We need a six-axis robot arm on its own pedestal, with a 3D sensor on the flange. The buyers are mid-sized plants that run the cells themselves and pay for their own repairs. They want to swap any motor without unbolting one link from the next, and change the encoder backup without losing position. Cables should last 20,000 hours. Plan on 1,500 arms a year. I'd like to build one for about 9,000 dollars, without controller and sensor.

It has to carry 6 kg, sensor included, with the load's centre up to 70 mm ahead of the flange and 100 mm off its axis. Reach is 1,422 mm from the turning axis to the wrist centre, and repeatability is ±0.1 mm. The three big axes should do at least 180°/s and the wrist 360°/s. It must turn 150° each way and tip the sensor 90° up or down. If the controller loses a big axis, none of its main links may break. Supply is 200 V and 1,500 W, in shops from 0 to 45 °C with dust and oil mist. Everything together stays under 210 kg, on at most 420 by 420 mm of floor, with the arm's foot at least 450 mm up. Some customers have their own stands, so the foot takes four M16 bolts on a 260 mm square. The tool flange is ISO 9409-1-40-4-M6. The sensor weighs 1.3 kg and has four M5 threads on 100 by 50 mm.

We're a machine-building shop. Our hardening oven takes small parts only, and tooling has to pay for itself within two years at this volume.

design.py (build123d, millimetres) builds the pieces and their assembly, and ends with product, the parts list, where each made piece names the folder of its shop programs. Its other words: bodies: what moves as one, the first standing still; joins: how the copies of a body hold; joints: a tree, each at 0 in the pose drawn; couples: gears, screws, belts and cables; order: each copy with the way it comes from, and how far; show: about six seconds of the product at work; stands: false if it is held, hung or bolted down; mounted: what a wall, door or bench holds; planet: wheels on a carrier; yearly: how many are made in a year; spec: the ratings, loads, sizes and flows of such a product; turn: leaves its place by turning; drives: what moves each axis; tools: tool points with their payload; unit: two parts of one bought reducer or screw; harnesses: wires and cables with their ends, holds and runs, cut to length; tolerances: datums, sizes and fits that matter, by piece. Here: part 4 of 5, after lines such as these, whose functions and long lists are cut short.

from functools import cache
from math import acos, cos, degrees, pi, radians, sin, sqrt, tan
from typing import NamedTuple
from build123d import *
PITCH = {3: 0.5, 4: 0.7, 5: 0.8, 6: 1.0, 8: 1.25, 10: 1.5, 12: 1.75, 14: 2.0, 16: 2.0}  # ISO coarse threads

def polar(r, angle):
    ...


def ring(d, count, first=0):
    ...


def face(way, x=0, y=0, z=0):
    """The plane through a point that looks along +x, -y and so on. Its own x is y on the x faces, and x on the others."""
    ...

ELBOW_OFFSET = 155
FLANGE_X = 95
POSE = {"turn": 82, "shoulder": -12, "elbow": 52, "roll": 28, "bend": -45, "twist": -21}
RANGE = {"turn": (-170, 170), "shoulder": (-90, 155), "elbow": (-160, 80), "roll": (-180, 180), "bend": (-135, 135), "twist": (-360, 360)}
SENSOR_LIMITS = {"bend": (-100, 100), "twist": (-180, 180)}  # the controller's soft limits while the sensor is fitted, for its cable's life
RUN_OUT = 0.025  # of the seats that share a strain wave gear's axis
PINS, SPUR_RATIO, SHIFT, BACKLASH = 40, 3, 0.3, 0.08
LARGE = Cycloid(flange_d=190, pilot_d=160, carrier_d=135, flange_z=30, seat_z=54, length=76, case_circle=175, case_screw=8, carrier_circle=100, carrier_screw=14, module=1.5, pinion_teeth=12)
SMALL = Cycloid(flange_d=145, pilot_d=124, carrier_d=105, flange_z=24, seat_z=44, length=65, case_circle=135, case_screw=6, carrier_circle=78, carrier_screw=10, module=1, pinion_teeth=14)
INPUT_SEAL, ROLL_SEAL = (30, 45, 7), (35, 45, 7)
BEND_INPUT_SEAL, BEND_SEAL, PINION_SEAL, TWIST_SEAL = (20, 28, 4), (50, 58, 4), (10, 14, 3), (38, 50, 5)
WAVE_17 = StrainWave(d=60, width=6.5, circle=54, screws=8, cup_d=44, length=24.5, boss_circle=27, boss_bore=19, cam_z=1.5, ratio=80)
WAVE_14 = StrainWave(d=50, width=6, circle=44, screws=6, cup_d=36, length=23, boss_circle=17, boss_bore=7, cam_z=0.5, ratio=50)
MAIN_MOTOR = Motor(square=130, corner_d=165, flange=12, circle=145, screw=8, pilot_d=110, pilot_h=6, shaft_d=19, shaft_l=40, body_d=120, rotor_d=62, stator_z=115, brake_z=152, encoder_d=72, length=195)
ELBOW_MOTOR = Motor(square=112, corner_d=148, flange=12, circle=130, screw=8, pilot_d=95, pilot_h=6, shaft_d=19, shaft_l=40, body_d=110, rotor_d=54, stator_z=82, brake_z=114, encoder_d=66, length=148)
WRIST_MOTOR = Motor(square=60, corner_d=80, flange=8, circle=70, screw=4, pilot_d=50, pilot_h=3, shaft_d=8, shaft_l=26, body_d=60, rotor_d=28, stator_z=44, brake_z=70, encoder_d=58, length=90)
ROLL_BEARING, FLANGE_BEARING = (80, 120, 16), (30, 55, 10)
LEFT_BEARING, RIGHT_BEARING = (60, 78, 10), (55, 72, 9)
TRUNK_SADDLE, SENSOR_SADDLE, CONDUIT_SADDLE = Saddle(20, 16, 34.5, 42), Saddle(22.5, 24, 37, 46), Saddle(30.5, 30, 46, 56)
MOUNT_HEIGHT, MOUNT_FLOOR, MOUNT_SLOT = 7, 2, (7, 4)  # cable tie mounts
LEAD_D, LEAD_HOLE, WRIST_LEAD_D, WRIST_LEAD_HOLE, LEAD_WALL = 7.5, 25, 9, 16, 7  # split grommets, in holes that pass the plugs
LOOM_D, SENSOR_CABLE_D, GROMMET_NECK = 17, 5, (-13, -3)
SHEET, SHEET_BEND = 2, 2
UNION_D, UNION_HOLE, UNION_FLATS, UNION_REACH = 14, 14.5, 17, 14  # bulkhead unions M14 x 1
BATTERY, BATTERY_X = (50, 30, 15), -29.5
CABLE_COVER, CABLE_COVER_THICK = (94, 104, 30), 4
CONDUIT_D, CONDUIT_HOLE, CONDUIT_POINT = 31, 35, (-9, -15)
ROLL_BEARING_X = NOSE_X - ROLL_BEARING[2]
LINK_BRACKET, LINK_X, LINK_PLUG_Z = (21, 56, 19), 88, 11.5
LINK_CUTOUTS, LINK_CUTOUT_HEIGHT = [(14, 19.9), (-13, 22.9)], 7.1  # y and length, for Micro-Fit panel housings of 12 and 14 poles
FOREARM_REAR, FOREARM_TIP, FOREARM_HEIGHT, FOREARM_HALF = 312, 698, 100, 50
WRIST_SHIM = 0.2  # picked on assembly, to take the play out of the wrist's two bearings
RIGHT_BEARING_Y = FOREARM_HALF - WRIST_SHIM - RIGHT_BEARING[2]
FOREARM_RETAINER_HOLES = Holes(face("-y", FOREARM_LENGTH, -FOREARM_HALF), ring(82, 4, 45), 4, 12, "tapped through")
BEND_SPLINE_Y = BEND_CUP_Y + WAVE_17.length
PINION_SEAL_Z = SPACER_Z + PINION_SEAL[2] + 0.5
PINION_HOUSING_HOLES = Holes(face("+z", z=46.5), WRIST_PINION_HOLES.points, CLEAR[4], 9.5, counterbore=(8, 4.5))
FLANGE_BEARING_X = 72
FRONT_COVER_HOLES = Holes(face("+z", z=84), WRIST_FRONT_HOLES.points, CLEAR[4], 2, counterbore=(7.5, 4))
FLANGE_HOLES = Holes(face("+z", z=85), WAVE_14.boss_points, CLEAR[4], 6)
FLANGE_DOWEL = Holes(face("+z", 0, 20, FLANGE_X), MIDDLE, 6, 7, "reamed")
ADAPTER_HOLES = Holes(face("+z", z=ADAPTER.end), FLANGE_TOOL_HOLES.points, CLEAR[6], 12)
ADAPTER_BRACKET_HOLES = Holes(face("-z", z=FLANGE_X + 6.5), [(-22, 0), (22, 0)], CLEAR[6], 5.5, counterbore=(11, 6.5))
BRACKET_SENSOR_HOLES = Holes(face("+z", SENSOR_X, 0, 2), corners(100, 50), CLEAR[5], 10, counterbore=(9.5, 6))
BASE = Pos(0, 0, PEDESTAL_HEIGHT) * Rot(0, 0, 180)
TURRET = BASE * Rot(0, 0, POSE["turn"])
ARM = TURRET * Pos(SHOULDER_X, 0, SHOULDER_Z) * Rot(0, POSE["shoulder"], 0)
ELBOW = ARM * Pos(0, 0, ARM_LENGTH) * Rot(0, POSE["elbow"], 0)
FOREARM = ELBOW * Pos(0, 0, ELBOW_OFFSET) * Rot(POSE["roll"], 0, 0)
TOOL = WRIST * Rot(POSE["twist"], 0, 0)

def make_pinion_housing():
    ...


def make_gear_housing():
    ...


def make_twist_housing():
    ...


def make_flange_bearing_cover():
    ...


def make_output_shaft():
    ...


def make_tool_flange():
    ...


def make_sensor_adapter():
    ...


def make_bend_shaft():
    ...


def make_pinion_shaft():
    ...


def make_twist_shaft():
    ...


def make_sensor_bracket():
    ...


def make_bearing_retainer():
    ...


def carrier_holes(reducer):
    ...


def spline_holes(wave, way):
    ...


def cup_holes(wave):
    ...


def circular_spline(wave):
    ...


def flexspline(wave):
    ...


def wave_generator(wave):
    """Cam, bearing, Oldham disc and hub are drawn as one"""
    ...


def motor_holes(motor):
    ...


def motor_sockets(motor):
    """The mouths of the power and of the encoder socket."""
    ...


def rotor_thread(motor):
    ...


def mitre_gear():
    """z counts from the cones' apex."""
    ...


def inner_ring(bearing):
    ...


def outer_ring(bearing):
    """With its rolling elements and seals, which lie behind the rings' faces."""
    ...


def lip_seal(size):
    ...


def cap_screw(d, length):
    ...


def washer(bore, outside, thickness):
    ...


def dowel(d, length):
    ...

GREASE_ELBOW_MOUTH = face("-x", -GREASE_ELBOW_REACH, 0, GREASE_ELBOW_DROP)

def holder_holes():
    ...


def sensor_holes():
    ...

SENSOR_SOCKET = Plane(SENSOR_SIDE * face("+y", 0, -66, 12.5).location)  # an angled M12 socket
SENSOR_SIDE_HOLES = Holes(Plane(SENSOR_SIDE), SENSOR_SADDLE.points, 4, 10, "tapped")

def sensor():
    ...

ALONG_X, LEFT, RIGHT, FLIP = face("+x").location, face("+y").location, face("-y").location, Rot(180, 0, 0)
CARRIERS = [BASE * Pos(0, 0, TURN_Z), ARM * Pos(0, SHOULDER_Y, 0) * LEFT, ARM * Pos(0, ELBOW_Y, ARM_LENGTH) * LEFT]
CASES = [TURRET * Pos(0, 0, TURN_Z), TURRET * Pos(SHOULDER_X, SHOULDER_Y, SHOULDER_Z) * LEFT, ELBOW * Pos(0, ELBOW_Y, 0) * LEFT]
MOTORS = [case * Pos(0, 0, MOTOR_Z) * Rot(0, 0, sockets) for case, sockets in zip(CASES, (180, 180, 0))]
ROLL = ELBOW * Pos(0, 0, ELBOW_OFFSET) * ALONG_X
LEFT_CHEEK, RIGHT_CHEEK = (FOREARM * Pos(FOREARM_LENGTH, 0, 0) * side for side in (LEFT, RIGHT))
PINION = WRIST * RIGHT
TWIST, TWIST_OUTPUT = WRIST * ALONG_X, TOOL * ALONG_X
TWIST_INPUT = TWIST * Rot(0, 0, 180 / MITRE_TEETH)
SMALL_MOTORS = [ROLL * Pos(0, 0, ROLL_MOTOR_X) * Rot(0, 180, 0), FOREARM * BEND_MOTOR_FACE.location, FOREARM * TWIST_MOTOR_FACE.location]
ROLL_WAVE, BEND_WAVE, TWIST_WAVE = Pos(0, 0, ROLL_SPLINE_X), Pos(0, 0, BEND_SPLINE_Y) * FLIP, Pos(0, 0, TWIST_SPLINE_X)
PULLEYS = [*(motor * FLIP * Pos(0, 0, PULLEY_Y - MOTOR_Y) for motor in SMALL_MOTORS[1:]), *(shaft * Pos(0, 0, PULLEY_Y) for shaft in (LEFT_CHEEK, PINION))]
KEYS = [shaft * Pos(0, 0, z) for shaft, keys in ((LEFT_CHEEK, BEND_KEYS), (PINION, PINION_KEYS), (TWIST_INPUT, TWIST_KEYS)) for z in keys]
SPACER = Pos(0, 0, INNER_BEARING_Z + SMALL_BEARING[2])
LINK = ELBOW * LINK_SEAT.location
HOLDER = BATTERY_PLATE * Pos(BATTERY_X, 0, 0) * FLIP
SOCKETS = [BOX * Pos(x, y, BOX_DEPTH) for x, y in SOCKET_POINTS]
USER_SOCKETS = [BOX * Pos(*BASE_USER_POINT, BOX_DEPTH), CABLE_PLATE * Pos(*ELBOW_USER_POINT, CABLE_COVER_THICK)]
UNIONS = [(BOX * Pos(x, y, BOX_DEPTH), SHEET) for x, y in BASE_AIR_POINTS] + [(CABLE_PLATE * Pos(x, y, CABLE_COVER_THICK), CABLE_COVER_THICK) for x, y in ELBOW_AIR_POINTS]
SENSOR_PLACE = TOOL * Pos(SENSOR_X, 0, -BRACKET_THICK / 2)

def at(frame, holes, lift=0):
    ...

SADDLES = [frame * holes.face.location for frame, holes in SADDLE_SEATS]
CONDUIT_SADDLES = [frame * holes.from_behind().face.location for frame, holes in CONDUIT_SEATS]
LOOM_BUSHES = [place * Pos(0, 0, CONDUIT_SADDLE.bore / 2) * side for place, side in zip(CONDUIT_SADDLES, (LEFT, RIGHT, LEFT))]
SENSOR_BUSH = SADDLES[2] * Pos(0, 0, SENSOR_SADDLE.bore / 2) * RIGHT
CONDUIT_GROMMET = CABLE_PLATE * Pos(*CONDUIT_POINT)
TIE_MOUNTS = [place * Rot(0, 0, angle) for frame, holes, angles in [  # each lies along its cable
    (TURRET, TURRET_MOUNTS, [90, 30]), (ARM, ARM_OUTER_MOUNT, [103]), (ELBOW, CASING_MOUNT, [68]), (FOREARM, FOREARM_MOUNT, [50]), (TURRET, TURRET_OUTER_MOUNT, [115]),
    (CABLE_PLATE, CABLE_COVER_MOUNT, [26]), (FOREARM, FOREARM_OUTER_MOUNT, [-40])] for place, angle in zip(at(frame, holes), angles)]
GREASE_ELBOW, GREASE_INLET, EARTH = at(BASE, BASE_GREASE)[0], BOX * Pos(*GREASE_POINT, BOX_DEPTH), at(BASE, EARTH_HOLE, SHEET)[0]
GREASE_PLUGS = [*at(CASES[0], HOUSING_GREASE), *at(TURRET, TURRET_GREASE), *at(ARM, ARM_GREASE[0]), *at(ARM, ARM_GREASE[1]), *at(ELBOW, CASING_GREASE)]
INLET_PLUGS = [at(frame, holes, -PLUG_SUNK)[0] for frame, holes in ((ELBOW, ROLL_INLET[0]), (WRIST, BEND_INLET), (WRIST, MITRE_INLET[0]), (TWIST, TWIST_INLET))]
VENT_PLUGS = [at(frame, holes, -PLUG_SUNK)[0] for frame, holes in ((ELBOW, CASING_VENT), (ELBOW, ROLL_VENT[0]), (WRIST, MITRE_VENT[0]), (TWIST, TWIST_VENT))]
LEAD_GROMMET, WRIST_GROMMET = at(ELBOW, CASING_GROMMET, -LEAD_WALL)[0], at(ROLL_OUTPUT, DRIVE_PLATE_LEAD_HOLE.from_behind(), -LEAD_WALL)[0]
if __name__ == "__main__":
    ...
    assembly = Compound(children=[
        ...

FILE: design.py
        PINION * Pos(0, 0, PINION_SEAL_Z) * FLIP * lip_seal(PINION_SEAL),  # Pinion seal-1
        TWIST * Pos(0, 0, FLANGE_BEARING_X) * FLIP * lip_seal(TWIST_SEAL),  # Twist seal-1
        LEFT_CHEEK * make_bend_shaft(),  # Bend shaft-1
        PINION * make_pinion_housing(),  # Pinion housing-1
        *[place * cap_screw(4, 16) for place in at(PINION, PINION_HOUSING_HOLES)],  # Pinion housing screw
        PINION * Pos(0, 0, RIGHT_BEARING_Y) * inner_ring(RIGHT_BEARING),  # Right bearing inner ring-1
        RIGHT_CHEEK * Pos(0, 0, RIGHT_BEARING_Y) * outer_ring(RIGHT_BEARING),  # Right bearing outer ring-1
        RIGHT_CHEEK * Pos(0, 0, FOREARM_HALF - WRIST_SHIM) * washer(66, RIGHT_BEARING[1] - 0.1, WRIST_SHIM),  # Wrist shim-1
        RIGHT_CHEEK * Pos(0, 0, FOREARM_HALF) * make_bearing_retainer(),  # Bearing retainer-1
        *[place * cap_screw(4, 12) for place in at(FOREARM, FOREARM_RETAINER_HOLES, SHEET)],  # Retainer screw
        PINION * make_pinion_shaft(),  # Pinion shaft-1
        *[place * mitre_gear() for place in (PINION, TWIST_INPUT)],  # Mitre gear
        TWIST_INPUT * make_twist_shaft(),  # Twist shaft-1
        TWIST * make_gear_housing(),  # Gear housing-1
        TWIST * TWIST_WAVE * circular_spline(WAVE_14),  # Twist circular spline-1
        TWIST_OUTPUT * TWIST_WAVE * flexspline(WAVE_14),  # Twist flexspline-1
        TWIST_INPUT * TWIST_WAVE * wave_generator(WAVE_14),  # Twist wave generator-1
        *[place * cap_screw(3, 16) for place in at(TWIST * TWIST_WAVE, spline_holes(WAVE_14, "+z"))],  # Twist spline screw
        *[place * cap_screw(4, 8) for place in at(TWIST_OUTPUT * TWIST_WAVE, cup_holes(WAVE_14))],  # Twist cup screw
        TWIST * make_twist_housing(),  # Twist housing-1
        TWIST * Pos(0, 0, FLANGE_BEARING_X) * outer_ring(FLANGE_BEARING),  # Flange bearing outer ring-1
        TWIST_OUTPUT * Pos(0, 0, FLANGE_BEARING_X) * inner_ring(FLANGE_BEARING),  # Flange bearing inner ring-1
        TWIST * make_flange_bearing_cover(),  # Flange bearing cover-1
        *[place * cap_screw(4, 45) for place in at(TWIST, FRONT_COVER_HOLES)],  # Twist housing screw
        TWIST_OUTPUT * make_output_shaft(),  # Output shaft-1
        TWIST_OUTPUT * make_tool_flange(),  # Tool flange-1
        *[place * cap_screw(4, 12) for place in at(TWIST_OUTPUT, FLANGE_HOLES)],  # Flange screw

        at(TWIST_OUTPUT, FLANGE_DOWEL, -FLANGE_DOWEL.depth + 0.5)[0] * dowel(6, 12),  # Flange dowel-1
        TWIST_OUTPUT * make_sensor_adapter(),  # Sensor adapter-1
        *[place * cap_screw(6, 20) for place in at(TWIST_OUTPUT, ADAPTER_HOLES) + at(TWIST_OUTPUT, ADAPTER_BRACKET_HOLES)],  # Adapter screw
        TOOL * make_sensor_bracket(),  # Sensor bracket-1
        SENSOR_PLACE * sensor(),  # Sensor-1
        *[place * cap_screw(5, 16) for place in at(TOOL, BRACKET_SENSOR_HOLES)],  # Sensor screw
    ])


# ---------------------------------------------------------------- the product

def point(frame, x=0, y=0, z=0):
    return [round(v, 4) for v in (frame * Pos(x, y, z)).position]


def way(frame, x=0, y=0, z=0):
    return [round(v, 7) for v in ((frame * Pos(x, y, z)).position - frame.position).normalized()]


def copies(name, first, last):
    return [f"{name}-{k}" for k in range(first, last + 1)]


def made(material, finish, *names):
    return {name: {"folder": name.lower().replace(" ", "_"), "material": material, "finish": finish} for name in names}


def bought(what, *names, **words):
    return {name: {"bought": what, **words} for name in names}


def threads(holes):
    return [{"male": False, "d": holes.d, "pitch": PITCH[holes.d], "from": point(place), "to": point(place, z=-holes.depth)} for place in holes.places()]


def stud(d, pitch, length):
    return [{"male": True, "d": d, "pitch": pitch, "from": [0, 0, 0], "to": [0, 0, -length]}]


def motor_parts(name, what, motor, grams):
    tapped = {"threads": threads(motor_holes(motor))} if motor is WRIST_MOTOR else {}
    return {**bought(what, f"{name} stator", finish=BLACK, material="steel", grams=grams[0], **tapped),
            **bought(what, f"{name} rotor", finish="steel", material="steel", grams=grams[1], threads=threads(rotor_thread(motor))),
            **bought(what, f"{name} brake", finish=BLACK, material="steel", grams=grams[2]),
            **bought(what, f"{name} encoder", finish=BLACK, material="aluminium", grams=grams[3])}


def reducer_parts(name, what, reducer, grams):
    return {**bought(what, f"{name} reducer case", finish=BLUE, material="steel", grams=grams[0]),
            **bought(what, f"{name} reducer carrier", finish="steel", material="steel", grams=grams[1], threads=threads(carrier_holes(reducer))),
            **bought(what, f"{name} crank gear", finish="steel", material="steel", grams=grams[2])}


def steel_parts(what, **grams):
    return {name.replace("_", " "): {"bought": what, "finish": "steel", "material": "steel", "grams": g} for name, g in grams.items()}


def shaft_seals(**sizes):
    return {name.replace("_", " "): {"bought": "radial shaft seal {}x{}x{}".format(*size), "finish": "black rubber", "material": "rubber NBR"} for name, size in sizes.items()}


def rings(name, k=1):
    return [f"{name} bearing inner ring-{k}", f"{name} bearing outer ring-{k}"]


def motor(name, k):
    return [f"{name} motor {part}-{k}" for part in ("stator", "brake", "encoder", "rotor")]


def put(what, frame=None, side=1, travel=60):
    """A step of the order: the copies come along the frame's z, from its + or - side."""
    step = {"put": [what] if isinstance(what, str) else what}
    return {**step, "from": way(frame, z=side), "travel": travel} if frame is not None else step


def path(*legs):
    return [[round(length * v, 4) for v in along] for length, along in legs]


def group(name, *steps):
    return {"group": name, "steps": list(steps)}


def mounts(*numbers, travel=200):
    return [put(f"{piece}-{k}", TIE_MOUNTS[k - 1], travel=travel) for k in numbers for piece in ("Tie mount", "Mount screw")]


def buffer_steps(name, frame, first, last):
    return [put(what, frame) for what in (f"{name} buffer-1", copies("Buffer washer", first, last), copies("Buffer screw", first, last))]


def saddle_steps(k, *pieces):
    return [put(what, SADDLES[k]) for what in pieces]


def conduit_saddle_steps(k, to_window=0):
    """In the lower arm the saddle goes in by a window, and slides along the conduit to its seat."""
    frame = CONDUIT_SADDLES[k - 1]
    step = put(f"@saddle {k}", frame, travel=35)
    if to_window:
        step = {"put": step["put"], "path": path((12, way(frame, z=1)), (to_window, way(ARM, z=1)), (80, way(frame, z=-1)))}
    return [group(f"saddle {k}", put(f"Conduit saddle-{k}"), put(copies("Saddle nut", 2 * k - 1, 2 * k), frame), put(f"Loom bush-{k}", frame, -1)),
            step, put(copies("Conduit saddle screw", 2 * k - 1, 2 * k), frame, -1)]


def port_plugs(inlets, vents):
    return [put(f"{name} plug-{k}", places[k - 1], travel=30) for name, places, numbers in (("Inlet", INLET_PLUGS, inlets), ("Vent", VENT_PLUGS, vents)) for k in numbers]


def plug(k):
    return put(f"Grease plug-{k}", GREASE_PLUGS[k - 1], travel=90)


def key(k):
    return put(f"Key-{k}", KEYS[k - 1] * ALONG_X, travel=20)


def main_drive(k, name, n):
    """Seal, reducer and motor of axis k go into the piece that carries the reducer's case."""
    axis = CASES[k - 1]
    return [
        put(f"Input seal-{k}", axis),
        group(f"reducer {k}", put([f"{name} reducer case-{n}", f"{name} reducer carrier-{n}", *copies(f"{name} crank gear", 2 * n - 1, 2 * n)]),
              put(f"{name} case O-ring-{n}", axis), put(f"{name} carrier O-ring-{n}", axis, -1)),
        put(f"@reducer {k}", axis, -1, 120), put(copies(f"{name} case screw", 16 * n - 15, 16 * n), axis, -1, 90),
        group(f"motor {k}", put(motor(name, n)), put(f"{name} input gear-{n}", axis, -1), put(f"Input gear screw-{k}", axis, -1, 90)),
        put(f"@motor {k}", axis, 1, 200), put(copies("Motor screw", 4 * k - 3, 4 * k), axis, 1, 220)]

def user_fittings(k, frame):
    return [put(f"User socket-{k}", frame), put(copies("Socket screw", 4 * k - 3, 4 * k), frame), put(f"Socket cap-{k}", frame),
            put(copies("Air union", 2 * k - 1, 2 * k), frame), put(copies("Union nut", 2 * k - 1, 2 * k), frame, -1)]


def mitre_unit(k, frame, shaft, spacer, *housing_steps):
    """The locating bearing is pressed into the housing by its outer ring, on the bench; all that follows slides onto the shaft."""
    return [put(shaft), key(2 * k + 1), put(f"Mitre gear-{k}", frame), put(f"Shim-{2 * k - 1}", frame),
            group(f"mitre housing {k}", *housing_steps, put(rings("Small", 2 * k - 1), frame, -1)), put(f"@mitre housing {k}", frame),
            put(spacer, frame), put(f"Wave spring-{k}", frame), put(rings("Small", 2 * k), frame), put(f"Shim-{2 * k}", frame), key(2 * k + 2)]


def belt_motor(k, cheek):
    return [put(motor("Wrist", k + 1), cheek, -1, 130), *[put(copies(piece, 4 * k - 3, 4 * k), cheek) for piece in ("Slot washer", "Wrist motor screw")]]


def belt_drive(k, name, cheek):
    both = (k, k + 2)
    return [put([f"Pulley-{n}" for n in both], cheek), put(f"{name} belt-1", cheek), put([f"Pulley rim-{n}" for n in both], cheek), put([f"End screw-{n}" for n in both], cheek)]


def hinge(name, on, moves, frame):
    joint = {"name": name, "type": "hinge", "on": on, "moves": moves, "at": point(frame), "axis": way(frame, z=1)}
    return {**joint, "range": [end - POSE[name] for end in RANGE[name]]} if name in RANGE else joint


def spindle(name, on, frame):
    return hinge(name, on, name, frame)


def on_wall(seat):
    return point(seat.floor.location, seat.d / 2, 0, 2)


def in_line(shoulder, register, *bores):
    """Bores that run true to a register and to the face beside it; each is given by a point on it."""
    return {"general": "ISO 2768-mK", "datums": [shoulder, register], "features": [{"at": register, "size": "H7"}, *({"at": bore, "size": "H7", "position": 0.04} for bore in bores)]}


def close_fit(place, d, inside=True):
    """A size that is drawn with its clearance or interference lies in the middle of its band."""
    size = "H6" if d == round(d) else "JS6"
    return {"at": place, "size": size if inside else size.lower(), "ra": 0.8}


def seat_fits(*seats):
    return [close_fit(on_wall(seat), seat.d) for seat in seats]


def step_fits(piece, outside=(), inside=()):
    """The fits of a turned piece, by the numbers of their steps."""
    return [close_fit([steps[k][0] / 2, 0, steps[k][1] - 1], steps[k][0], steps is piece.inside) for steps, numbers in ((piece.outside, outside), (piece.inside, inside)) for k in numbers]


def running_true(shoulder, fits, *others):
    """The seats of a strain wave axis, which run true to the first of them."""
    return {"general": "ISO 2768-mK", "datums": [shoulder, fits[0]["at"]], "features": [fits[0], *({**fit, "position": RUN_OUT} for fit in fits[1:]), *others]}


def held_face(d, z):
    return {"at": [d / 2, 0, z], "place": 0.05}


# axis, pieces' name and number, reducer, body of the case, body of the carrier, 1 if the case is the moving side
MAIN_AXES = [("turn", "Main", 1, LARGE, "turret", "base", 1), ("shoulder", "Main", 2, LARGE, "turret", "lower arm", -1), ("elbow", "Elbow", 1, SMALL, "elbow casing", "lower arm", 1)]
BLUE, BLACK, PALE = "#1d5fb4 paint", "black paint", "#d6d4c0 paint"
BULKHEAD_SET = "heavy-duty bulkhead socket 10B, 42 poles and PE, with lever and coded insert (male for power, female for encoders)"

# ---------------------------------------------------------------- wiring
# The controller's cabinet (3 x 200 V, 1.5 kVA) feeds everything; its stop buttons drop the drives' contactors and the brakes' 24 V.
#   200 V motor phases: one servo amplifier an axis, through the power socket; 7.5 A on turn and shoulder, 3.8 A on the elbow, 0.9 A on the wrist
#   24 V brakes: one output an axis, through the power socket; 0.5 A on the main axes, 0.25 A on the wrist
#   5 V encoders, 0.15 A each, on two wires an axis, and their data in one screened pair an axis with its drain wire on a pin at each end: the axis board, through the encoder socket
#   3.6 V encoder backup, 0.02 mA each: the battery board
#   earth: one core to each motor; the leading PE contacts of both sockets, which also bond their housings, to a screw of its own in the base
#   16 user wires of 1 A and two air lines: from the connector plate to the elbow's cable cover
#   24 V sensor, 0.5 A, and its Ethernet: the vision computer, through the outer conduit

BRANCH_D, SENSOR_CONDUIT_D = 9, 23
ARM_SLEEVE, WRIST_SLEEVE, SENSOR_CONDUIT = f"sleeve {CONDUIT_D - 1}", f"sleeve {SENSOR_CONDUIT_D - 1}", "conduit 17"
SERVOS = {  # phase wire, amps, earth wire, brake wire, amps
    "turn": ("AWG16", 7.5, "AWG16", "AWG24", 0.5), "shoulder": ("AWG16", 7.5, "AWG16", "AWG24", 0.5), "elbow": ("AWG18", 3.8, "AWG18", "AWG24", 0.5),
    **dict.fromkeys(("roll", "bend", "twist"), ("AWG24", 0.9, "AWG18", "AWG26", 0.25))}
FOREARM_AXES, LOOM_HOLDS = ["bend", "twist"], ["wall", "arm_low", "arm_high"]


def cable_end(on, by, frame, z=0, side=1, **words):
    return {"on": on, "by": by, "at": point(frame, z=z), "out": way(frame, z=side), "row": way(frame, x=1), **words}


def servo_ends(**steps):
    """The two plugs of each axis named, and the step after which they go on."""
    ends, units = {}, [("Main", 1, MAIN_MOTOR), ("Main", 2, MAIN_MOTOR), ("Elbow", 1, ELBOW_MOTOR), *(("Wrist", n, WRIST_MOTOR) for n in (1, 2, 3))]
    for axis, frame, (name, n, unit) in zip(SERVOS, MOTORS + SMALL_MOTORS, units):
        plugs = [("encoder", "Micro-Fit 2x3"), ("encoder", "JST GH 7")] if unit is WRIST_MOTOR else [("stator", "M17 6"), ("encoder", "M12 8")]
        for line, (part, by), mouth in zip(("motor", "encoder"), plugs, motor_sockets(unit)):
            if axis in steps:
                ends[f"{axis}_{line}"] = cable_end(f"{name} motor {part}-{n}", by, frame * mouth.location, after=steps[axis], keyed="by its lead's length and a label")
    return ends


def link_ends(side):
    """The forearm's halves of the plug pairs snap into the link bracket, and the arm's halves latch into them."""
    return {f"{line}_link": cable_end("Link bracket-1", by, LINK * face("+x", 0, y, LINK_PLUG_Z).location, side=side, after="Bearing cover screw-8",
                                      **({"mates": f"Internal harness.{line}_link"} if side < 0 else {}))
            for line, by, (y, _) in zip(("motor", "encoder"), ("Micro-Fit 2x6", "Micro-Fit 2x7"), LINK_CUTOUTS)}


def motor_wires(axis, start, end):
    """start and end: a plug, and the number of its pins that other axes take before this one."""
    phase, amps, earth, brake, brake_amps = SERVOS[axis]
    cores = [("U", phase, "red", amps), ("V", phase, "white", amps), ("W", phase, "blue", amps), ("PE", earth, "green-yellow", 0), ("BK+", brake, "brown", brake_amps), ("BK-", brake, "grey", brake_amps)]
    return [[net if net == "PE" else f"{axis} {net}", f"{start[0]}.{start[1] + pin}", f"{end[0]}.{end[1] + pin}", f"{size} PTFE flex 600 V {colour}", load] for pin, (net, size, colour, load) in enumerate(cores, 1)]


def supply_wires(start, end):
    return [[net, f"{start[0]}.{start[1] + pin}", f"{end[0]}.{end[1] + pin}", f"AWG26 PTFE flex 600 V {colour}", 0.15] for pin, net, colour in ((1, "+5V", "pink"), (2, "0V", "black"))]


def encoder_cable(axis, start, end):
    """The data pair and its drain wire."""
    cores = [(f"{axis} PS+", "blue", 0.02), (f"{axis} PS-", "white", 0.02), ("SCREEN", "grey", 0)]
    return {"kind": "3x0.14 screened twisted robot cable", "d": 4, "from": start[0], "to": end[0],
            "cores": [[net, str(start[1] + pin), str(end[1] + pin), colour, amps] for pin, (net, colour, amps) in enumerate(cores, 3)]}


def backup_wires(plus, minus, end):
    return [["BAT", plus, f"{end[0]}.{end[1] + 6}", "AWG28 PTFE flex 600 V orange", 0.001], ["GND", minus, f"{end[0]}.{end[1] + 7}", "AWG28 PTFE flex 600 V violet", 0.001]]


def far_end(axis, line):
    """Where the arm's harness ends for an axis: on its motor, or in a plug pair."""
    return (f"{line}_link", FOREARM_AXES.index(axis) * (6 if line == "motor" else 7)) if axis in FOREARM_AXES else (f"{axis}_{line}", 0)


def tie(k, d, rise=0, **words):
    mount, (x, z), height = TIE_MOUNTS[k - 1], MOUNT_SLOT, MOUNT_HEIGHT + d / 2
    return {"tie": f"Tie mount-{k}", "at": point(mount, (x if rise >= 0 else -x) - rise * (height - z), 0, height), "along": way(mount, x=1, z=rise), **words}


def gripped(by, frame, z, **words):
    return {"by": by, "at": point(frame, z=z), "along": way(frame, z=1), **words}


def saddled(by, saddle, frame, **words):
    return {"by": by, "at": point(frame, z=saddle.bore / 2), "along": way(frame, y=1), **words}


def bushed(name, bush, strap, saddle, frame, **words):
    """The two holds under one saddle: of the wires in its bush, and of their sleeve."""
    return {name: gripped(bush, frame, saddle.width / 4, **words), f"{name}_sleeve": gripped(strap, frame, -saddle.width / 4, **words)}


def run(start, end, length, frame=None, *points, cover=None):
    via = [start, length, *(point(frame, *p) for p in points), end]
    return {"via": via, "cover": cover} if cover else via


def round_base(*stations, r=118):
    return [(*polar(r, angle), z) for angle, z in stations]


def round_roll(x0, x1, r0, r1, angle):
    """A coil about the roll axis, which starts on the right and passes over the top."""
    return [(x0 + (x1 - x0) * k / 14, *polar(r0 + (r1 - r0) * k / 14, 180 - angle * k / 14)) for k in range(1, 14)]


HARNESSES = [
    # One loom from the base to the elbow, made and tested on the bench. It goes in before the base closes, and is threaded on and clamped as each link is mounted.
    {"name": "Internal harness", "after": "Drive housing screw-1",
     "ends": {
         "power": cable_end("Bulkhead housing-1", "heavy-duty 42", SOCKETS[0], -6, -1, drawn="Power insert-1", amps=10, keyed="male insert with guide pins", after="@connector plate"),
         "signal": cable_end("Bulkhead housing-2", "heavy-duty 42", SOCKETS[1], -6, -1, drawn="Encoder insert-1", amps=10, keyed="female insert with guide pins", after="@connector plate"),
         "base_user": cable_end("Connector plate-1", "M23 17", USER_SOCKETS[0], -8, -1, drawn="User socket-1", after="@connector plate"),
         "elbow_user": cable_end("Cable cover-1", "M23 17", USER_SOCKETS[1], -8, -1, drawn="User socket-2", fitted_in_place=True),
         **{f"air{k}": cable_end(f"Air union-{k}", "fitting", place, -UNION_REACH, -1) for k, (place, _) in enumerate(UNIONS, 1)},
         "earth": cable_end("Earth screw-1", "ring M5", EARTH, out=way(BASE, y=1), row=way(EARTH, z=1), after="Earth screw-1"),
         "backup": {"board": "Battery board-1", "ref": "J3"},
         **servo_ends(turn="Drive housing screw-1", shoulder="Motor screw-5", elbow="Lead grommet-1", roll="Roll plate screw-1"), **link_ends(1)},
     "holds": {
         "box": {"at": point(BASE, -166, 0, 36), "along": way(BASE, 1, 0.2, -0.2)},
         "floor": saddled("Trunk saddle-1", TRUNK_SADDLE, SADDLES[0], after="Saddle screw-1"), "drive": saddled("Trunk saddle-2", TRUNK_SADDLE, SADDLES[1], after="Packing screw-1"),
         "deck": tie(1, BRANCH_D), "deck_left": tie(2, BRANCH_D - 2),
         **{hold: words for k, name in enumerate(LOOM_HOLDS, 1)
            for hold, words in bushed(name, f"Loom bush-{k}", f"Conduit saddle-{k}", CONDUIT_SADDLE, LOOM_BUSHES[k - 1], after=f"Conduit saddle screw-{2 * k}").items()},
         "cover_sleeve": gripped("Conduit grommet-1", CONDUIT_GROMMET, CABLE_COVER_THICK), "cover": gripped("Conduit grommet-1", CONDUIT_GROMMET, sum(GROMMET_NECK) / 2),
         "side": gripped("Lead grommet-1", LEAD_GROMMET, 3), "rear": {"at": point(ELBOW, -40, -12, 208), "along": way(ELBOW, -1, -0.3, -0.15)}},
     "runs": [
         run("power", "box", 125, BASE, (-213, -40, 66)), run("signal", "box", 105, BASE, (-213, 0, 66)), run("base_user", "box", 145, BASE, (-218, 45, 85), (-196, 5, 52)),
         run("air1", "box", 105, BASE, (-209, 28, 48)), run("air2", "box", 125, BASE, (-207, 45, 48)), run("backup", "box", 185, BASE, (-208, 35, 120), (-192, -10, 105), (-203, -10, 62)),
         run("earth", "box", 115, BASE, (-190, -48, 78), (-197, -18, 50)),
         run("box", "floor", 94, BASE, (-124, 18, 27), cover="sleeve"),
         run("floor", "drive", 660, BASE, *round_base((128, 23), (104, 23), (81, 44), (71, 93), (81, 142), (104, 160), (140, 160), (180, 160), (222, 163), r=122), cover="sleeve"),  # rolls as the turret turns
         run("drive", "wall", 228, TURRET, *round_base((-152, 172), (-132, 206)), (-42, -122, 240), cover="sleeve"),
         run("drive", "deck", 295, TURRET, *round_base((-150, 172), (-140, 212)), (-112, -96, 246), (-162, -72, 244), cover="sleeve"),
         run("deck", "turn_motor", 135, TURRET, (-178, 34, 258), (-166, 16, 294), cover="sleeve"),
         run("deck", "turn_encoder", 235, TURRET, (-170, 44, 280), (-135, 12, 370), cover="sleeve"),
         run("deck", "deck_left", 200, TURRET, (-160, 90, 236), cover="sleeve"),
         run("deck_left", "shoulder_motor", 295, TURRET, (-52, 176, 275), (-32, 124, 410), cover="sleeve"),
         run("deck_left", "shoulder_encoder", 305, TURRET, (-45, 186, 275), (5, 194, 420), cover="sleeve"),
         *[run(name, f"{name}_sleeve", CONDUIT_SADDLE.width / 2, cover="sleeve") for name in LOOM_HOLDS], run("cover", "cover_sleeve", 12, cover="sleeve"),
         run("wall_sleeve", "arm_low_sleeve", 380, TURRET, (50, -156, 360), (104, -172, 432), (124, -166, 505), (108, -161, 575), cover=ARM_SLEEVE),
         run("arm_low", "arm_high", 218, cover="sleeve"),
         run("arm_high_sleeve", "cover_sleeve", 535, ARM, (-24, -172, 450), (-30, -205, 495), (-58, -268, 570), (-3, -278, 620), (90, -232, 618), (146, -180, 629), cover=ARM_SLEEVE),
         run("cover", "elbow_user", 92, ELBOW, (72, -95, 150)),
         run("cover", "air3", 158, ELBOW, (76, -92, 130), (88, -62, 152), (102, -90, 176)), run("cover", "air4", 165, ELBOW, (74, -88, 134), (94, -62, 142), (114, -84, 156)),
         run("cover", "side", 233, ELBOW, (66, -80, 130), (46, -40, 112), (44, 0, 112), (48, 34, 128), cover="tape"),
         run("side", "elbow_motor", 295, ELBOW, (66, 100, 142), (150, 92, 72), (156, 72, 12), cover="sleeve"),
         run("side", "elbow_encoder", 235, ELBOW, (60, 104, 140), (118, 130, 48), cover="sleeve"),
         run("cover", "rear", 247, ELBOW, (66, -85, 150), (50, -50, 198), (30, -10, 211), (6, 0, 211), cover="tape"),
         run("rear", "roll_motor", 80, ELBOW, (-66, -28, 200), (-88, -40, 186)), run("rear", "roll_encoder", 76, ELBOW, (-70, -19, 200), (-90, -13, 192)),
         run("cover", "motor_link", 100, ELBOW, (82, -102, 134), (102, -84, 134), (110, -74, 124)), run("cover", "encoder_link", 160, ELBOW, (74, -88, 142), (94, -64, 146), (118, -78, 128))],
     "wires": [*[wire for k, axis in enumerate(SERVOS) for wire in motor_wires(axis, ("power", 6 * k), far_end(axis, "motor")) + backup_wires(f"backup.{k + 1}", f"backup.{k + 7}", far_end(axis, "encoder"))],
               *[wire for k, axis in enumerate(SERVOS) for wire in supply_wires(("signal", 5 * k), far_end(axis, "encoder"))],
               *[["PE", f"{socket}.PE", "earth.1", "2.5 mm2 flex green-yellow"] for socket in ("power", "signal")],
               *[[f"USER{k}", f"base_user.{k}", f"elbow_user.{k}", "AWG24 PTFE flex 600 V yellow", 1] for k in range(1, 17)]],
     "cables": [*[encoder_cable(axis, ("signal", 5 * k), far_end(axis, "encoder")) for k, axis in enumerate(SERVOS)],
                *[{"kind": "PU hose 6x4", "d": 6, "from": f"air{k}", "to": f"air{k + 2}"} for k in (1, 2)]]},
    {"name": "Wrist harness", "after": "Drive plate screw-1",
     "ends": {**link_ends(-1), **servo_ends(bend="Wrist motor screw-5", twist="Wrist motor screw-5")},
     "holds": {"boss": tie(4, WRIST_LEAD_D, after="Bearing cover screw-8"), "plate": gripped("Wrist grommet-1", WRIST_GROMMET, 3), "forearm": tie(5, WRIST_LEAD_D)},
     "runs": [
         run("motor_link", "boss", 70, ELBOW, (60, -64, 122), (55, -54, 140)), run("encoder_link", "boss", 98, ELBOW, (56, -88, 117), (48, -62, 128)),
         run("boss", "plate", 620, ELBOW * Pos(0, 0, ELBOW_OFFSET), *round_roll(76, 160, 52, 40, 720 - POSE["roll"]), cover="sleeve"),  # two turns, which the roll tightens and opens by a half
         run("plate", "forearm", 190, FOREARM, (240, -16, -2), (300, 5, -8), (338, 20, -5), cover="sleeve"),
         run("forearm", "bend_motor", 105, FOREARM, (368, 10, 32), (366, -22, 33), (364, -48, 30)),
         run("forearm", "bend_encoder", 125, FOREARM, (368, 10, 34), (370, -22, 34), (371, -45, 18)),
         run("forearm", "twist_motor", 130, FOREARM, (376, 24, 36), (436, 27, 37), (454, 32, 28), (455, 45, 25)),
         run("forearm", "twist_encoder", 155, FOREARM, (376, 24, 36), (440, 26, 37), (468, 38, 36))],
     "wires": [wire for k, axis in enumerate(FOREARM_AXES)
               for wire in motor_wires(axis, far_end(axis, "motor"), (f"{axis}_motor", 0)) + supply_wires(far_end(axis, "encoder"), (f"{axis}_encoder", 0))
               + backup_wires(f"encoder_link.{7 * k + 6}", f"encoder_link.{7 * k + 7}", (f"{axis}_encoder", 0))],
     "cables": [encoder_cable(axis, far_end(axis, "encoder"), (f"{axis}_encoder", 0)) for axis in FOREARM_AXES]},
    {"name": "Grease line", "after": "Grease elbow-1",
     "ends": {"inlet": cable_end("Grease inlet-1", "fitting", GREASE_INLET, -UNION_REACH, -1), "reducer": cable_end("Grease elbow-1", "fitting", GREASE_ELBOW * GREASE_ELBOW_MOUTH.location)},
     "holds": {}, "runs": [run("reducer", "inlet", 275, BASE, (-76, 0, 46), (-112, -28, 42), (-158, -66, 36), (-206, -44, 28))],
     "cables": [{"kind": "PU hose 6x4", "d": 6, "from": "inlet", "to": "reducer"}]},
    {"name": "Battery lead", "after": "Backup battery-1",
     "ends": {"pack": cable_end("Backup battery-1", "lead", HOLDER * face("+x", BATTERY[0] / 2, 0, 18).location, pitch=2), "board": {"board": "Battery board-1", "ref": "J1"}},
     "holds": {}, "runs": [run("pack", "board", 45, HOLDER, (33, 2, 27), (39, 5, 33))],
     "wires": [["PACK_A", "pack.1", "board.1", "AWG26 red", 0.001], ["GND", "pack.2", "board.2", "AWG26 black", 0.001]]},
    {"name": "Sensor cable", "after": "Sensor screw-1",
     "ends": {"sensor": cable_end("Sensor-1", "M12 8", SENSOR_PLACE * SENSOR_SOCKET.location), "computer": {"by": "open", "at": [222, -50, 2], "out": [0.35, 0.1, 1]}},
     "holds": {**bushed("tool", "Sensor bush-1", "Sensor saddle-1", SENSOR_SADDLE, SENSOR_BUSH, after="Saddle screw-3"), "forearm": tie(8, SENSOR_CONDUIT_D + 4, 0.1),
               "elbow": tie(7, SENSOR_CONDUIT_D, -0.02), "arm": tie(3, SENSOR_CONDUIT_D), "turret": tie(6, SENSOR_CONDUIT_D)},
     "runs": [
         run("sensor", "tool", 20.1), run("tool", "tool_sleeve", SENSOR_SADDLE.width / 2),
         # Over the wrist a soft sleeve takes the place of the corrugated conduit. It meets the sensor along the twist axis, and winds a turn each way
         run("forearm", "tool_sleeve", 770, FOREARM, (605, -130, 120), (680, -210, 135), (720, -220, 70), (735, -160, 0), (745, -75, 0), cover=WRIST_SLEEVE),
         run("elbow", "forearm", 625, ARM, (232, -175, 560), (300, -210, 480), (370, -190, 425), (420, -125, 400), cover=SENSOR_CONDUIT),
         run("arm", "elbow", 745, ARM, (-100, -232, 418), (-128, -248, 535), (-85, -262, 610), (30, -228, 590), cover=SENSOR_CONDUIT),
         run("arm", "turret", 850, TURRET, (75, -205, 530), (-40, -165, 400), (-150, -80, 360), (-150, 40, 345), (-70, 130, 300), cover=SENSOR_CONDUIT),
         run("turret", "computer", 1255, TURRET, (-140, 320, 230), (-200, 430, 50), (-220, 470, -150), (-180, 425, -400), (-80, 315, -490), cover=SENSOR_CONDUIT)],
     "cables": [{"kind": "6x0.14 screened twisted robot cable", "d": SENSOR_CABLE_D, "from": "computer", "to": "sensor", "cores": [
         [net, str(k), str(k), colour, amps] for k, (net, colour, amps) in enumerate(
             [("+24V", "red", 0.5), ("0V", "black", 0.5), ("TX+", "yellow", 0.02), ("TX-", "orange", 0.02), ("RX+", "white", 0.02), ("RX-", "blue", 0.02)], 1)]}]},
]

product = {
    "name": "Six-axis industrial robot arm",
    "yearly": 1500,
    "pieces": {
        **made("mild steel S235", PALE, "Floor plate", "Column", "Gusset", "Top plate"),
        **made("cast iron", BLUE, "Base", "Turn drive housing"),
        # the foundry solution-treats and ages these to T6 before they are machined; the shop's own oven takes no castings
        **made("aluminium A356", BLUE, "Turret", "Lower arm", "Elbow casing", "Roll motor cover", "Forearm", "Side cover", "Wrist body"),
        **made("steel DC01", BLUE, "Connector box", "Connector plate", "Battery plate", "Cable cover", "Lower cable cover"),
        **made("steel DC01", "zinc steel", "Bearing retainer", "Pulley rim"),
        **made("case-hardening steel 16MnCr5", "steel", "Main input gear", "Elbow input gear"),
        **made("aluminium 6061-T6", BLUE, "Roll bearing cover", "Twist housing", "Flange bearing cover"),
        **made("aluminium 6061-T6", "aluminium", "Roll motor plate", "Pulley", "Bend bearing cap", "Sensor adapter", "Sensor bracket", "Saddle packing"),
        **made("steel C45", "blackened steel", "Roll shaft", "Roll drive plate", "Bend housing", "Pinion housing", "Gear housing", "Output shaft",
               "Bend shaft", "Pinion shaft", "Twist shaft", "Short spacer", "Long spacer"),
        **made("steel C45", "zinc steel", "Tool flange"),
        **made("acetal (POM)", "white plastic", "Roll liner"),
        **made("FR4", "green", "Battery board"),
        **made("structural steel S355", BLUE, "Turn stop", "Shoulder clamp ring", "Elbow clamp ring"),
        **made("steel DC01", "zinc steel", "Trunk saddle", "Conduit saddle", "Sensor saddle", "Link bracket"),
        **made("rubber NBR", "#3f6b4a rubber", "Turn buffer", "Shoulder buffer", "Elbow buffer"),

        **motor_parts("Main motor", "AC servo motor 200 V 1300 W, 2000 rpm rated and 5000 rpm top, 130 flange, with 24 V brake 9.8 N m and absolute encoder", MAIN_MOTOR, (4600, 1700, 1500, 300)),
        **motor_parts("Elbow motor", "AC servo motor 200 V 450 W, 2000 rpm rated and 5000 rpm top, 110 flange, with 24 V brake 4.4 N m and absolute encoder", ELBOW_MOTOR, (2900, 1000, 1100, 250)),
        **motor_parts("Wrist motor", "AC servo motor 200 V 100 W, 3000 rpm rated and 6000 rpm top, 60 flange, with shaft seal, 24 V brake 0.49 N m and absolute encoder", WRIST_MOTOR, (450, 150, 220, 80)),
        **reducer_parts("Main", "cycloidal reducer RV-40E-121 with main bearings", LARGE, (3800, 4800, 350)),
        **reducer_parts("Elbow", "cycloidal reducer RV-20E-121 with main bearings", SMALL, (1900, 2400, 200)),
        **steel_parts("short-cup strain wave gear set, size 17, 80:1, with Oldham hub", Circular_spline=65, Flexspline=40, Wave_generator=65),
        **steel_parts("short-cup strain wave gear set, size 14, 50:1, with Oldham hub", Twist_circular_spline=38, Twist_flexspline=22, Twist_wave_generator=35),
        **steel_parts("crossed roller bearing RB8016UU, 80x120x16", Roll_bearing_inner_ring=280, Roll_bearing_outer_ring=420),
        **steel_parts("crossed roller bearing RB3010UU, 30x55x10", Flange_bearing_inner_ring=45, Flange_bearing_outer_ring=75),
        **steel_parts("ball bearing 6812-2RS, 60x78x10", Left_bearing_inner_ring=40, Left_bearing_outer_ring=64),
        **steel_parts("ball bearing 6811-2RS, 55x72x9", Right_bearing_inner_ring=32, Right_bearing_outer_ring=50),
        **steel_parts("ball bearing 6807-2RS C3, 35x47x7", Shaft_bearing_inner_ring=11, Shaft_bearing_outer_ring=17),  # both rings are pressed, which takes up the larger clearance
        **steel_parts("ball bearing 6902-2RS, 15x28x7", Input_bearing_inner_ring=6, Input_bearing_outer_ring=10),
        **steel_parts("ball bearing 688-2RS, 8x16x5", Small_bearing_inner_ring=1.5, Small_bearing_outer_ring=2.5),
        **steel_parts("open ball bearing, 8x16x4", Pilot_bearing_inner_ring=1.2, Pilot_bearing_outer_ring=2),
        **bought("wave spring washer for a 16 mm bearing, 1.5 high when free, 22 N at 1.0", "Wave spring", finish="steel", material="stainless spring steel 301", flexible=True),
        **steel_parts("mitre bevel gear, module 1, 22 teeth, hardened and ground", Mitre_gear=16),
        **bought("toothed belt S4.5M, 4.5 mm pitch, 6 wide, 558 long", "Bend belt", finish="black rubber", material="rubber", grams=9),
        **bought("toothed belt S4.5M, 4.5 mm pitch, 6 wide, 387 long", "Twist belt", finish="black rubber", material="rubber", grams=6),
        **shaft_seals(Input_seal=INPUT_SEAL, Roll_seal=ROLL_SEAL, Bend_input_seal=BEND_INPUT_SEAL, Bend_seal=BEND_SEAL, Pinion_seal=PINION_SEAL, Twist_seal=TWIST_SEAL),
        **bought("ORING 157x2", "Main case O-ring"), **bought("ORING 132x2", "Main carrier O-ring"),
        **bought("ORING 121x2", "Elbow case O-ring"), **bought("ORING 102x2", "Elbow carrier O-ring"),
        **bought("screw-on cable tie mount", "Tie mount", finish="black plastic", material="PA6"),
        **bought("split cable grommet 7.5x25", "Lead grommet", finish="black rubber", material="rubber NBR"),
        **bought("split cable grommet 9x16", "Wrist grommet", finish="black rubber", material="rubber NBR"),
        **bought("split strain-relief grommet 17x35, with a mouth for a 31 sleeve", "Conduit grommet", finish="black rubber", material="rubber NBR"),
        **bought("split rubber clamp insert 17x30.5x15", "Loom bush", finish="black rubber", material="rubber NBR"),
        **bought("split rubber clamp insert 4.7x22.5x12", "Sensor bush", finish="black rubber", material="rubber NBR"),
        **bought(BULKHEAD_SET, "Bulkhead housing", finish="grey paint", material="aluminium", grams=110),
        **bought(BULKHEAD_SET, "Power insert", "Encoder insert", finish="light grey plastic", material="PC", grams=60),
        **bought("round flange socket, 17 poles, with cap", "User socket", finish="black paint", material="aluminium", grams=30),
        **bought("round flange socket, 17 poles, with cap", "Socket cap", finish="black plastic", material="PA6", grams=15),
        **bought("bulkhead push-in union for 6 mm hose", "Air union", finish="nickel", material="brass", grams=24, threads=stud(UNION_D, 1, UNION_REACH)),
        **bought("bulkhead push-in union for 6 mm hose, with grease nipple", "Grease inlet", finish="nickel", material="brass", grams=28, threads=stud(UNION_D, 1, UNION_REACH)),
        **bought("push-in swivel elbow M10 for 6 mm hose, thread sealant", "Grease elbow", finish="nickel", material="brass", grams=25, threads=stud(10, PITCH[10], 10)),
        **bought("battery clip", "Battery clip", finish="black plastic", material="PA6", grams=12, threads=threads(holder_holes())),
        **bought("lithium backup cell pack 3.6 V for the encoders", "Backup battery", finish="#7a4fa0 plastic", material="PVC", grams=38),
        **bought("3D vision sensor 24 V 12 W", "Sensor", finish="#1c1f24 paint", material="aluminium", grams=1300, threads=threads(sensor_holes()) + threads(SENSOR_SIDE_HOLES)),
        **bought("grease nipple M6 DIN 71412", "Grease nipple", finish="zinc steel", material="steel", threads=stud(6, 1, 6)),
        **bought("floor anchor M20 with nut and washer", "Anchor bolt", finish="blackened steel", material="steel"),
        **bought("parallel key DIN 6885 2x2x6", "Key", finish="steel", material="steel"),
        **bought("shim ring 8x11x0.5", "Shim", finish="steel", material="steel"),
        **bought("shim ring 66x72x0.2", "Wrist shim", finish="steel", material="steel"),
        **bought("washer 3.2x12x1.5", "End washer", finish="zinc steel", material="steel"),
        **bought("ISO2338 6x12", "Flange dowel"), **bought("ISO2338 5x16", "Roll dowel"), **bought("STANDOFF M3x8", "Standoff"),
        **bought("lock nut M14x1", "Union nut", finish="nickel", material="brass", threads=[{"male": False, "d": UNION_D, "pitch": 1, "from": [0, 0, 0], "to": [0, 0, 4]}]),
        **bought("CLINCH M4", "Clinch nut", "Saddle nut", "Link nut"), **bought("CLINCH M3", "Small clinch nut"), **bought("ISO7089 M4", "Slot washer"), **bought("ISO7089 M5", "Buffer washer"),
        **bought("ISO4026 M10x10, thread sealant", "Grease plug"), **bought("ISO4026 M6x6, thread sealant", "Inlet plug"), **bought("ISO4026 M5x5, thread sealant", "Vent plug"),
        **bought("ISO4762 M16x80", "Foot bolt", finish="blackened steel"), **bought("ISO4032 M16", "Foot nut", finish="blackened steel"), **bought("ISO7089 M16", "Foot washer", finish="blackened steel"),
        # liquid gasket seals the carriers' faces round these screws, and the joint faces of the wrist gears' chambers; it is not drawn
        **bought("ISO4762 M14x40, grade 12.9, thread lock", "Turn carrier screw"), **bought("ISO4762 M14x45, grade 12.9, thread lock", "Shoulder carrier screw", finish=BLUE),
        **bought("ISO4762 M10x35, grade 12.9, thread lock", "Elbow carrier screw", "Turn stop screw", finish=BLUE),
        **bought("ISO4762 M8x40", "Main case screw"), **bought("ISO4762 M8x25", "Drive housing screw", "Motor screw"),
        **bought("ISO4762 M6x30", "Elbow case screw", finish=BLUE), **bought("ISO4762 M6x20, thread lock", "Adapter screw", finish="blackened steel"),
        **bought("ISO4762 M6x16, thread lock", "Equipment screw", finish="blackened steel"),  # screwed half in; they hold nothing until the user mounts something
        **bought("ISO4762 M5x10, thread lock", "Deck screw", finish=BLUE),  # they close the threads for a user's cable guard
        **bought("ISO4762 M4x20, thread lock", "Conduit saddle screw", finish=BLUE), **bought("ISO4762 M4x16, thread lock", "Link screw", finish=BLUE), **bought("ISO7380 M5x12, thread lock", "Buffer screw"),
        **bought("ISO4762 M5x80, thread lock", "Input gear screw"), **bought("ISO4762 M5x20, grade 12.9, thread lock", "Drive plate screw"), **bought("ISO4762 M5x10", "Box screw"),
        **bought("ISO4762 M5x12", "Earth screw"), **bought("spring lock washer DIN 128 A5", "Earth washer", finish="zinc steel", material="steel"),  # drawn as a flat ring
        **bought("ISO4762 M5x16", "Bearing cover screw", finish=BLUE), **bought("ISO4762 M5x16, thread lock", "Sensor screw"), **bought("ISO4762 M5x12", "Side cover screw", finish=BLUE),
        **bought("ISO4762 M4x45", "Twist housing screw"), **bought("ISO4762 M4x20", "Wrist motor screw"), **bought("ISO4762 M4x20, thread lock", "Packing screw"), **bought("ISO4762 M4x16, thread lock", "Pinion housing screw", "Roll plate screw"),
        **bought("ISO4762 M4x12", "Motor cover screw", "Cable cover screw"), **bought("ISO4762 M4x12, thread lock", "Bend housing screw", "Retainer screw", "Flange screw"),
        **bought("ISO4762 M4x10", "Bulkhead screw"), **bought("ISO4762 M4x10, thread lock", "Flexspline screw", "Saddle screw"), **bought("ISO4762 M4x8, thread lock", "Twist cup screw"),
        **bought("ISO4762 M3x16, thread lock", "Bend spline screw", "Twist spline screw"), **bought("ISO4762 M3x12, thread lock", "Roll spline screw"),
        **bought("ISO7380 M4x10, thread lock", "Roll motor screw"), **bought("ISO7380 M4x8", "Plate screw"), **bought("ISO7380 M4x8, thread lock", "Mount screw"),
        **bought("ISO7380 M3x8", "Clip screw"), **bought("ISO7380 M3x8, thread lock", "End screw"), **bought("ISO7380 M3x6", "Socket screw", "Board screw"),
    },
    "bodies": {
        "base": ["Base-1"],
        "turret": [
            "Turret-1", "Turn drive housing-1", *copies("Drive housing screw", 1, 10), *copies("Main reducer case", 1, 2), *copies("Main case O-ring", 1, 2),
            *copies("Main case screw", 1, 32), *motor("Main", 1)[:3], *motor("Main", 2)[:3], *copies("Input seal", 1, 2), *copies("Motor screw", 1, 8),
            *copies("Grease plug", 1, 2), *copies("Tie mount", 1, 2), *copies("Mount screw", 1, 2), "Tie mount-6", "Mount screw-6", *copies("Deck screw", 1, 3),
            "Trunk saddle-2", "Saddle packing-1", *copies("Packing screw", 1, 2), "Conduit saddle-1", "Loom bush-1", *copies("Saddle nut", 1, 2), *copies("Conduit saddle screw", 1, 2)],
        "lower arm": [
            "Lower arm-1", "Main reducer carrier-2", "Main carrier O-ring-2", "Shoulder clamp ring-1", *copies("Shoulder carrier screw", 1, 6), "Elbow reducer carrier-1", "Elbow carrier O-ring-1",
            "Elbow clamp ring-1", *copies("Elbow carrier screw", 1, 6), *copies("Grease plug", 3, 4), "Shoulder buffer-1", "Elbow buffer-1", *copies("Buffer washer", 2, 5), *copies("Buffer screw", 2, 5),
            *copies("Conduit saddle", 2, 3), *copies("Loom bush", 2, 3), *copies("Saddle nut", 3, 6), *copies("Conduit saddle screw", 3, 6), "Tie mount-3", "Mount screw-3"],
        "elbow casing": [
            "Elbow casing-1", "Elbow reducer case-1", "Elbow case O-ring-1", *copies("Elbow case screw", 1, 16), *motor("Elbow", 1)[:3], "Input seal-3", *copies("Motor screw", 9, 12),
            "Grease plug-5", "Tie mount-4", "Mount screw-4", "Tie mount-7", "Mount screw-7", "Lead grommet-1", *copies("Equipment screw", 1, 4),
            "Cable cover-1", "Lower cable cover-1", *copies("Cable cover screw", 1, 6), "Conduit grommet-1", "Link bracket-1", *copies("Link nut", 1, 2), *copies("Link screw", 1, 2),
            "User socket-2", "Socket cap-2", *copies("Socket screw", 5, 8), *copies("Air union", 3, 4), *copies("Union nut", 3, 4),
            *motor("Wrist", 1)[:3], "Circular spline-1", *copies("Roll spline screw", 1, 8), "Roll motor plate-1", *copies("Roll motor screw", 1, 4), *copies("Roll plate screw", 1, 4),
            "Roll motor cover-1", *copies("Motor cover screw", 1, 4), "Roll seal-1", "Roll bearing outer ring-1", "Roll bearing cover-1", *copies("Bearing cover screw", 1, 8), "Grease nipple-1",
            "Shaft bearing outer ring-1", "Inlet plug-1", *copies("Vent plug", 1, 2)],
        "forearm": [
            "Forearm-1", "Flexspline-1", *copies("Flexspline screw", 1, 6), "Roll bearing inner ring-1", "Roll shaft-1", "Roll drive plate-1", *copies("Drive plate screw", 1, 12), "Wrist grommet-1",
            "Shaft bearing inner ring-1", *copies("Roll dowel", 1, 2), "Roll liner-1", "Tie mount-5", "Mount screw-5", "Tie mount-8", "Mount screw-8",
            *copies("Side cover", 1, 2), *copies("Side cover screw", 1, 12), *motor("Wrist", 2)[:3], *motor("Wrist", 3)[:3], *copies("Slot washer", 1, 8), *copies("Wrist motor screw", 1, 8),
            "Bend belt-1", "Twist belt-1", "Circular spline-2", "Bend housing-1", *copies("Bend housing screw", 1, 4), "Left bearing inner ring-1", "Bend bearing cap-1", *copies("Bend spline screw", 1, 8),
            "Input bearing outer ring-1", "Bend input seal-1", "Right bearing outer ring-1", "Wrist shim-1", "Bearing retainer-1", *copies("Retainer screw", 1, 4)],
        "wrist": [
            "Wrist body-1", "Flexspline-2", *copies("Flexspline screw", 7, 12), *copies("Small bearing outer ring", 1, 4), "Left bearing outer ring-1", "Pinion housing-1", *copies("Pinion housing screw", 1, 4),
            "Right bearing inner ring-1", "Gear housing-1", "Twist circular spline-1", *copies("Twist spline screw", 1, 6), "Twist housing-1", "Flange bearing outer ring-1", "Flange bearing cover-1",
            *copies("Twist housing screw", 1, 4), *copies("Inlet plug", 2, 4), *copies("Vent plug", 3, 4),
            "Pilot bearing outer ring-1", *copies("Wave spring", 1, 2), "Bend seal-1", "Pinion seal-1", "Twist seal-1"],
        "flange": [
            "Tool flange-1", "Output shaft-1", "Twist flexspline-1", *copies("Twist cup screw", 1, 6), "Flange bearing inner ring-1", *copies("Flange screw", 1, 6),
            "Flange dowel-1", "Sensor adapter-1", *copies("Adapter screw", 1, 6), "Sensor bracket-1", "Sensor-1", *copies("Sensor screw", 1, 4), "Sensor bush-1", "Sensor saddle-1", *copies("Saddle screw", 3, 4)],
        **{f"{axis} rotor": [f"{name} motor rotor-{n}", f"{name} input gear-{n}", f"Input gear screw-{k}"] for k, (axis, name, n, *_) in enumerate(MAIN_AXES, 1)},
        **{f"{axis} crank {k}": [f"{name} crank gear-{2 * n - 2 + k}"] for axis, name, n, *_ in MAIN_AXES for k in (1, 2)},
        "roll rotor": ["Wrist motor rotor-1", "Wave generator-1", "End washer-1", "End screw-5"],
        "bend rotor": ["Wrist motor rotor-2", "Pulley-1", "Pulley rim-1", "End screw-1"],
        "twist rotor": ["Wrist motor rotor-3", "Pulley-2", "Pulley rim-2", "End screw-2"],
        "bend input": ["Bend shaft-1", "Wave generator-2", "Key-1", "Key-2", "Short spacer-1", "Shim-5", "Pilot bearing inner ring-1", "Input bearing inner ring-1", "Pulley-3", "Pulley rim-3", "End screw-3"],
        "twist pinion": ["Pinion shaft-1", "Mitre gear-1", "Key-3", "Key-4", "Shim-1", "Shim-2", "Long spacer-1", *copies("Small bearing inner ring", 1, 2), "Pulley-4", "Pulley rim-4", "End screw-4"],
        "twist input": ["Twist shaft-1", "Mitre gear-2", "Key-5", "Key-6", "Shim-3", "Shim-4", "Short spacer-2", *copies("Small bearing inner ring", 3, 4), "Twist wave generator-1", "End washer-2", "End screw-6"],
    },

    "joins": [
        *[["Column-1", other, "weld"] for other in ("Floor plate-1", "Top plate-1")],  # MAG fillet welds
        *[[gusset, other, "weld"] for gusset in copies("Gusset", 1, 4) for other in ("Floor plate-1", "Column-1")],
        *[[standoff, "Battery plate-1", "press"] for standoff in copies("Standoff", 1, 4)],
        *[[clinched, "Connector box-1", "press"] for clinched in copies("Clinch nut", 1, 4)],
        *[[clinched, "Connector plate-1", "press"] for clinched in copies("Clinch nut", 5, 16) + copies("Small clinch nut", 1, 4)],
        ["Backup battery-1", "Battery clip-1", "snap"], ["Lead grommet-1", "Elbow casing-1", "snap"], ["Wrist grommet-1", "Roll drive plate-1", "snap"],
        *[[f"Loom bush-{k}", f"Conduit saddle-{k}", "clamp"] for k in (1, 2, 3)], ["Sensor bush-1", "Sensor saddle-1", "clamp"],
        ["Flange dowel-1", "Sensor adapter-1", "press"],  # a transition fit, m6 in a reamed hole; it is shut in once the adapter is on
        *[[pin, "Roll shaft-1", "press"] for pin in copies("Roll dowel", 1, 2)],  # m6, in holes that are reamed through shaft and plate together
        *[[piece, seat, "press"] for piece, seat in (
            ("Input seal-1", "Turn drive housing-1"), ("Input seal-2", "Turret-1"), ("Input seal-3", "Elbow casing-1"), ("Roll seal-1", "Elbow casing-1"),
            ("Left bearing outer ring-1", "Wrist body-1"), ("Right bearing inner ring-1", "Pinion housing-1"),
            ("Input bearing outer ring-1", "Bend bearing cap-1"), ("Pilot bearing outer ring-1", "Wrist body-1"),
            ("Shaft bearing outer ring-1", "Elbow casing-1"), ("Shaft bearing inner ring-1", "Roll shaft-1"),
            ("Bend input seal-1", "Bend bearing cap-1"), ("Bend seal-1", "Wrist body-1"), ("Pinion seal-1", "Pinion housing-1"), ("Twist seal-1", "Twist housing-1"),
            ("Small bearing outer ring-1", "Pinion housing-1"), ("Small bearing outer ring-3", "Gear housing-1"))],
    ],
    "joints": [
        hinge("turn", "base", "turret", CASES[0] * Pos(0, 0, LARGE.length / 2)),
        hinge("shoulder", "turret", "lower arm", CASES[1] * Pos(0, 0, LARGE.length / 2)),
        hinge("elbow", "lower arm", "elbow casing", CASES[2] * Pos(0, 0, SMALL.length / 2)),
        hinge("roll", "elbow casing", "forearm", ROLL * Pos(0, 0, ROLL_BEARING_X + ROLL_BEARING[2] / 2)),
        hinge("bend", "forearm", "wrist", LEFT_CHEEK),
        hinge("twist", "wrist", "flange", TWIST * Pos(0, 0, FLANGE_BEARING_X + FLANGE_BEARING[2] / 2)),
        *[spindle(f"{axis} rotor", case, frame) for frame, (axis, _, _, _, case, _, _) in zip(MOTORS, MAIN_AXES)],
        *[spindle(f"{axis} crank {k}", carrier, frame * Pos(x, y, reducer.flange_z)) for frame, (axis, _, _, reducer, _, carrier, _) in zip(CARRIERS, MAIN_AXES)
          for k, (x, y) in enumerate(ring(2 * reducer.crank_x, 2), 1)],
        spindle("roll rotor", "elbow casing", ROLL),
        spindle("bend input", "forearm", LEFT_CHEEK * Pos(0, 0, BEND_SPLINE_Y)), spindle("bend rotor", "forearm", PULLEYS[0]),
        spindle("twist input", "wrist", TWIST * SPACER), spindle("twist pinion", "wrist", PINION * SPACER), spindle("twist rotor", "forearm", PULLEYS[1]),
    ],
    "couples": [
        *[{"follows": f"{axis} crank {k}", "drive": axis, "ratio": side * PINS, "between": [f"{name} crank gear-{2 * n - 2 + k}", f"{name} reducer {'case' if side > 0 else 'carrier'}-{n}"], "unit": True}
          for axis, name, n, *_, side in MAIN_AXES for k in (1, 2)],
        *[{"follows": f"{axis} rotor", "drive": axis, "ratio": -side * (PINS * SPUR_RATIO + 1), "between": [f"{name} input gear-{n}", f"{name} crank gear-{2 * n - 1}"], "planet": True}
          for axis, name, n, *_, side in MAIN_AXES],
        {"follows": "roll rotor", "drive": "roll", "ratio": -WAVE_17.ratio, "between": ["Wave generator-1", "Flexspline-1"], "unit": True},
        {"follows": "bend input", "drive": "bend", "ratio": -WAVE_17.ratio, "between": ["Wave generator-2", "Flexspline-2"], "unit": True},
        {"follows": "bend rotor", "drive": "bend input", "between": ["Pulley-1", "Pulley-3"], "belt": "Bend belt-1"},
        {"follows": "twist input", "drive": "twist", "ratio": -WAVE_14.ratio, "between": ["Twist wave generator-1", "Twist flexspline-1"], "unit": True},
        {"follows": "twist pinion", "drive": "twist input", "ratio": -1, "between": ["Mitre gear-1", "Mitre gear-2"]},
        {"follows": "twist rotor", "drive": "twist pinion", "between": ["Pulley-2", "Pulley-4"], "belt": "Twist belt-1"},
    ],
    "drives": [  # rated torque holds up to the motors' rated speed; the top speeds, 4,000 to 5,500 rpm at the motors, are for short moves
        {"joint": "turn", "by": ["Main motor stator-1", "Main motor rotor-1"], "rated": 412, "peak": 1029, "speed": 220, "brake": True},
        {"joint": "shoulder", "by": ["Main motor stator-2", "Main motor rotor-2"], "rated": 412, "peak": 1029, "speed": 200, "brake": True},
        {"joint": "elbow", "by": ["Elbow motor stator-1", "Elbow motor rotor-1"], "rated": 167, "peak": 412, "speed": 220, "brake": True},
        {"joint": "roll", "by": ["Wrist motor stator-1", "Wrist motor rotor-1"], "rated": 17, "peak": 43, "speed": 410, "brake": True},
        {"joint": "bend", "by": ["Wrist motor stator-2", "Wrist motor rotor-2"], "rated": 17, "peak": 43, "speed": 410, "brake": True},
        {"joint": "twist", "by": ["Wrist motor stator-3", "Wrist motor rotor-3"], "rated": 7, "peak": 23, "speed": 610, "brake": True, "with": "bend"},
    ],
    "tools": [{"on": "Tool flange-1", "at": point(TOOL, FLANGE_X), "payload_kg": 6, "soft_limits": {axis: [end - POSE[axis] for end in ends] for axis, ends in SENSOR_LIMITS.items()}}],
    "harnesses": HARNESSES,
    "order": [
        put("Floor plate-1"), put("Column-1", BASE), put(copies("Gusset", 1, 4), BASE, travel=500), put("Top plate-1", BASE), *[put(bolt, BASE) for bolt in copies("Anchor bolt", 1, 4)],
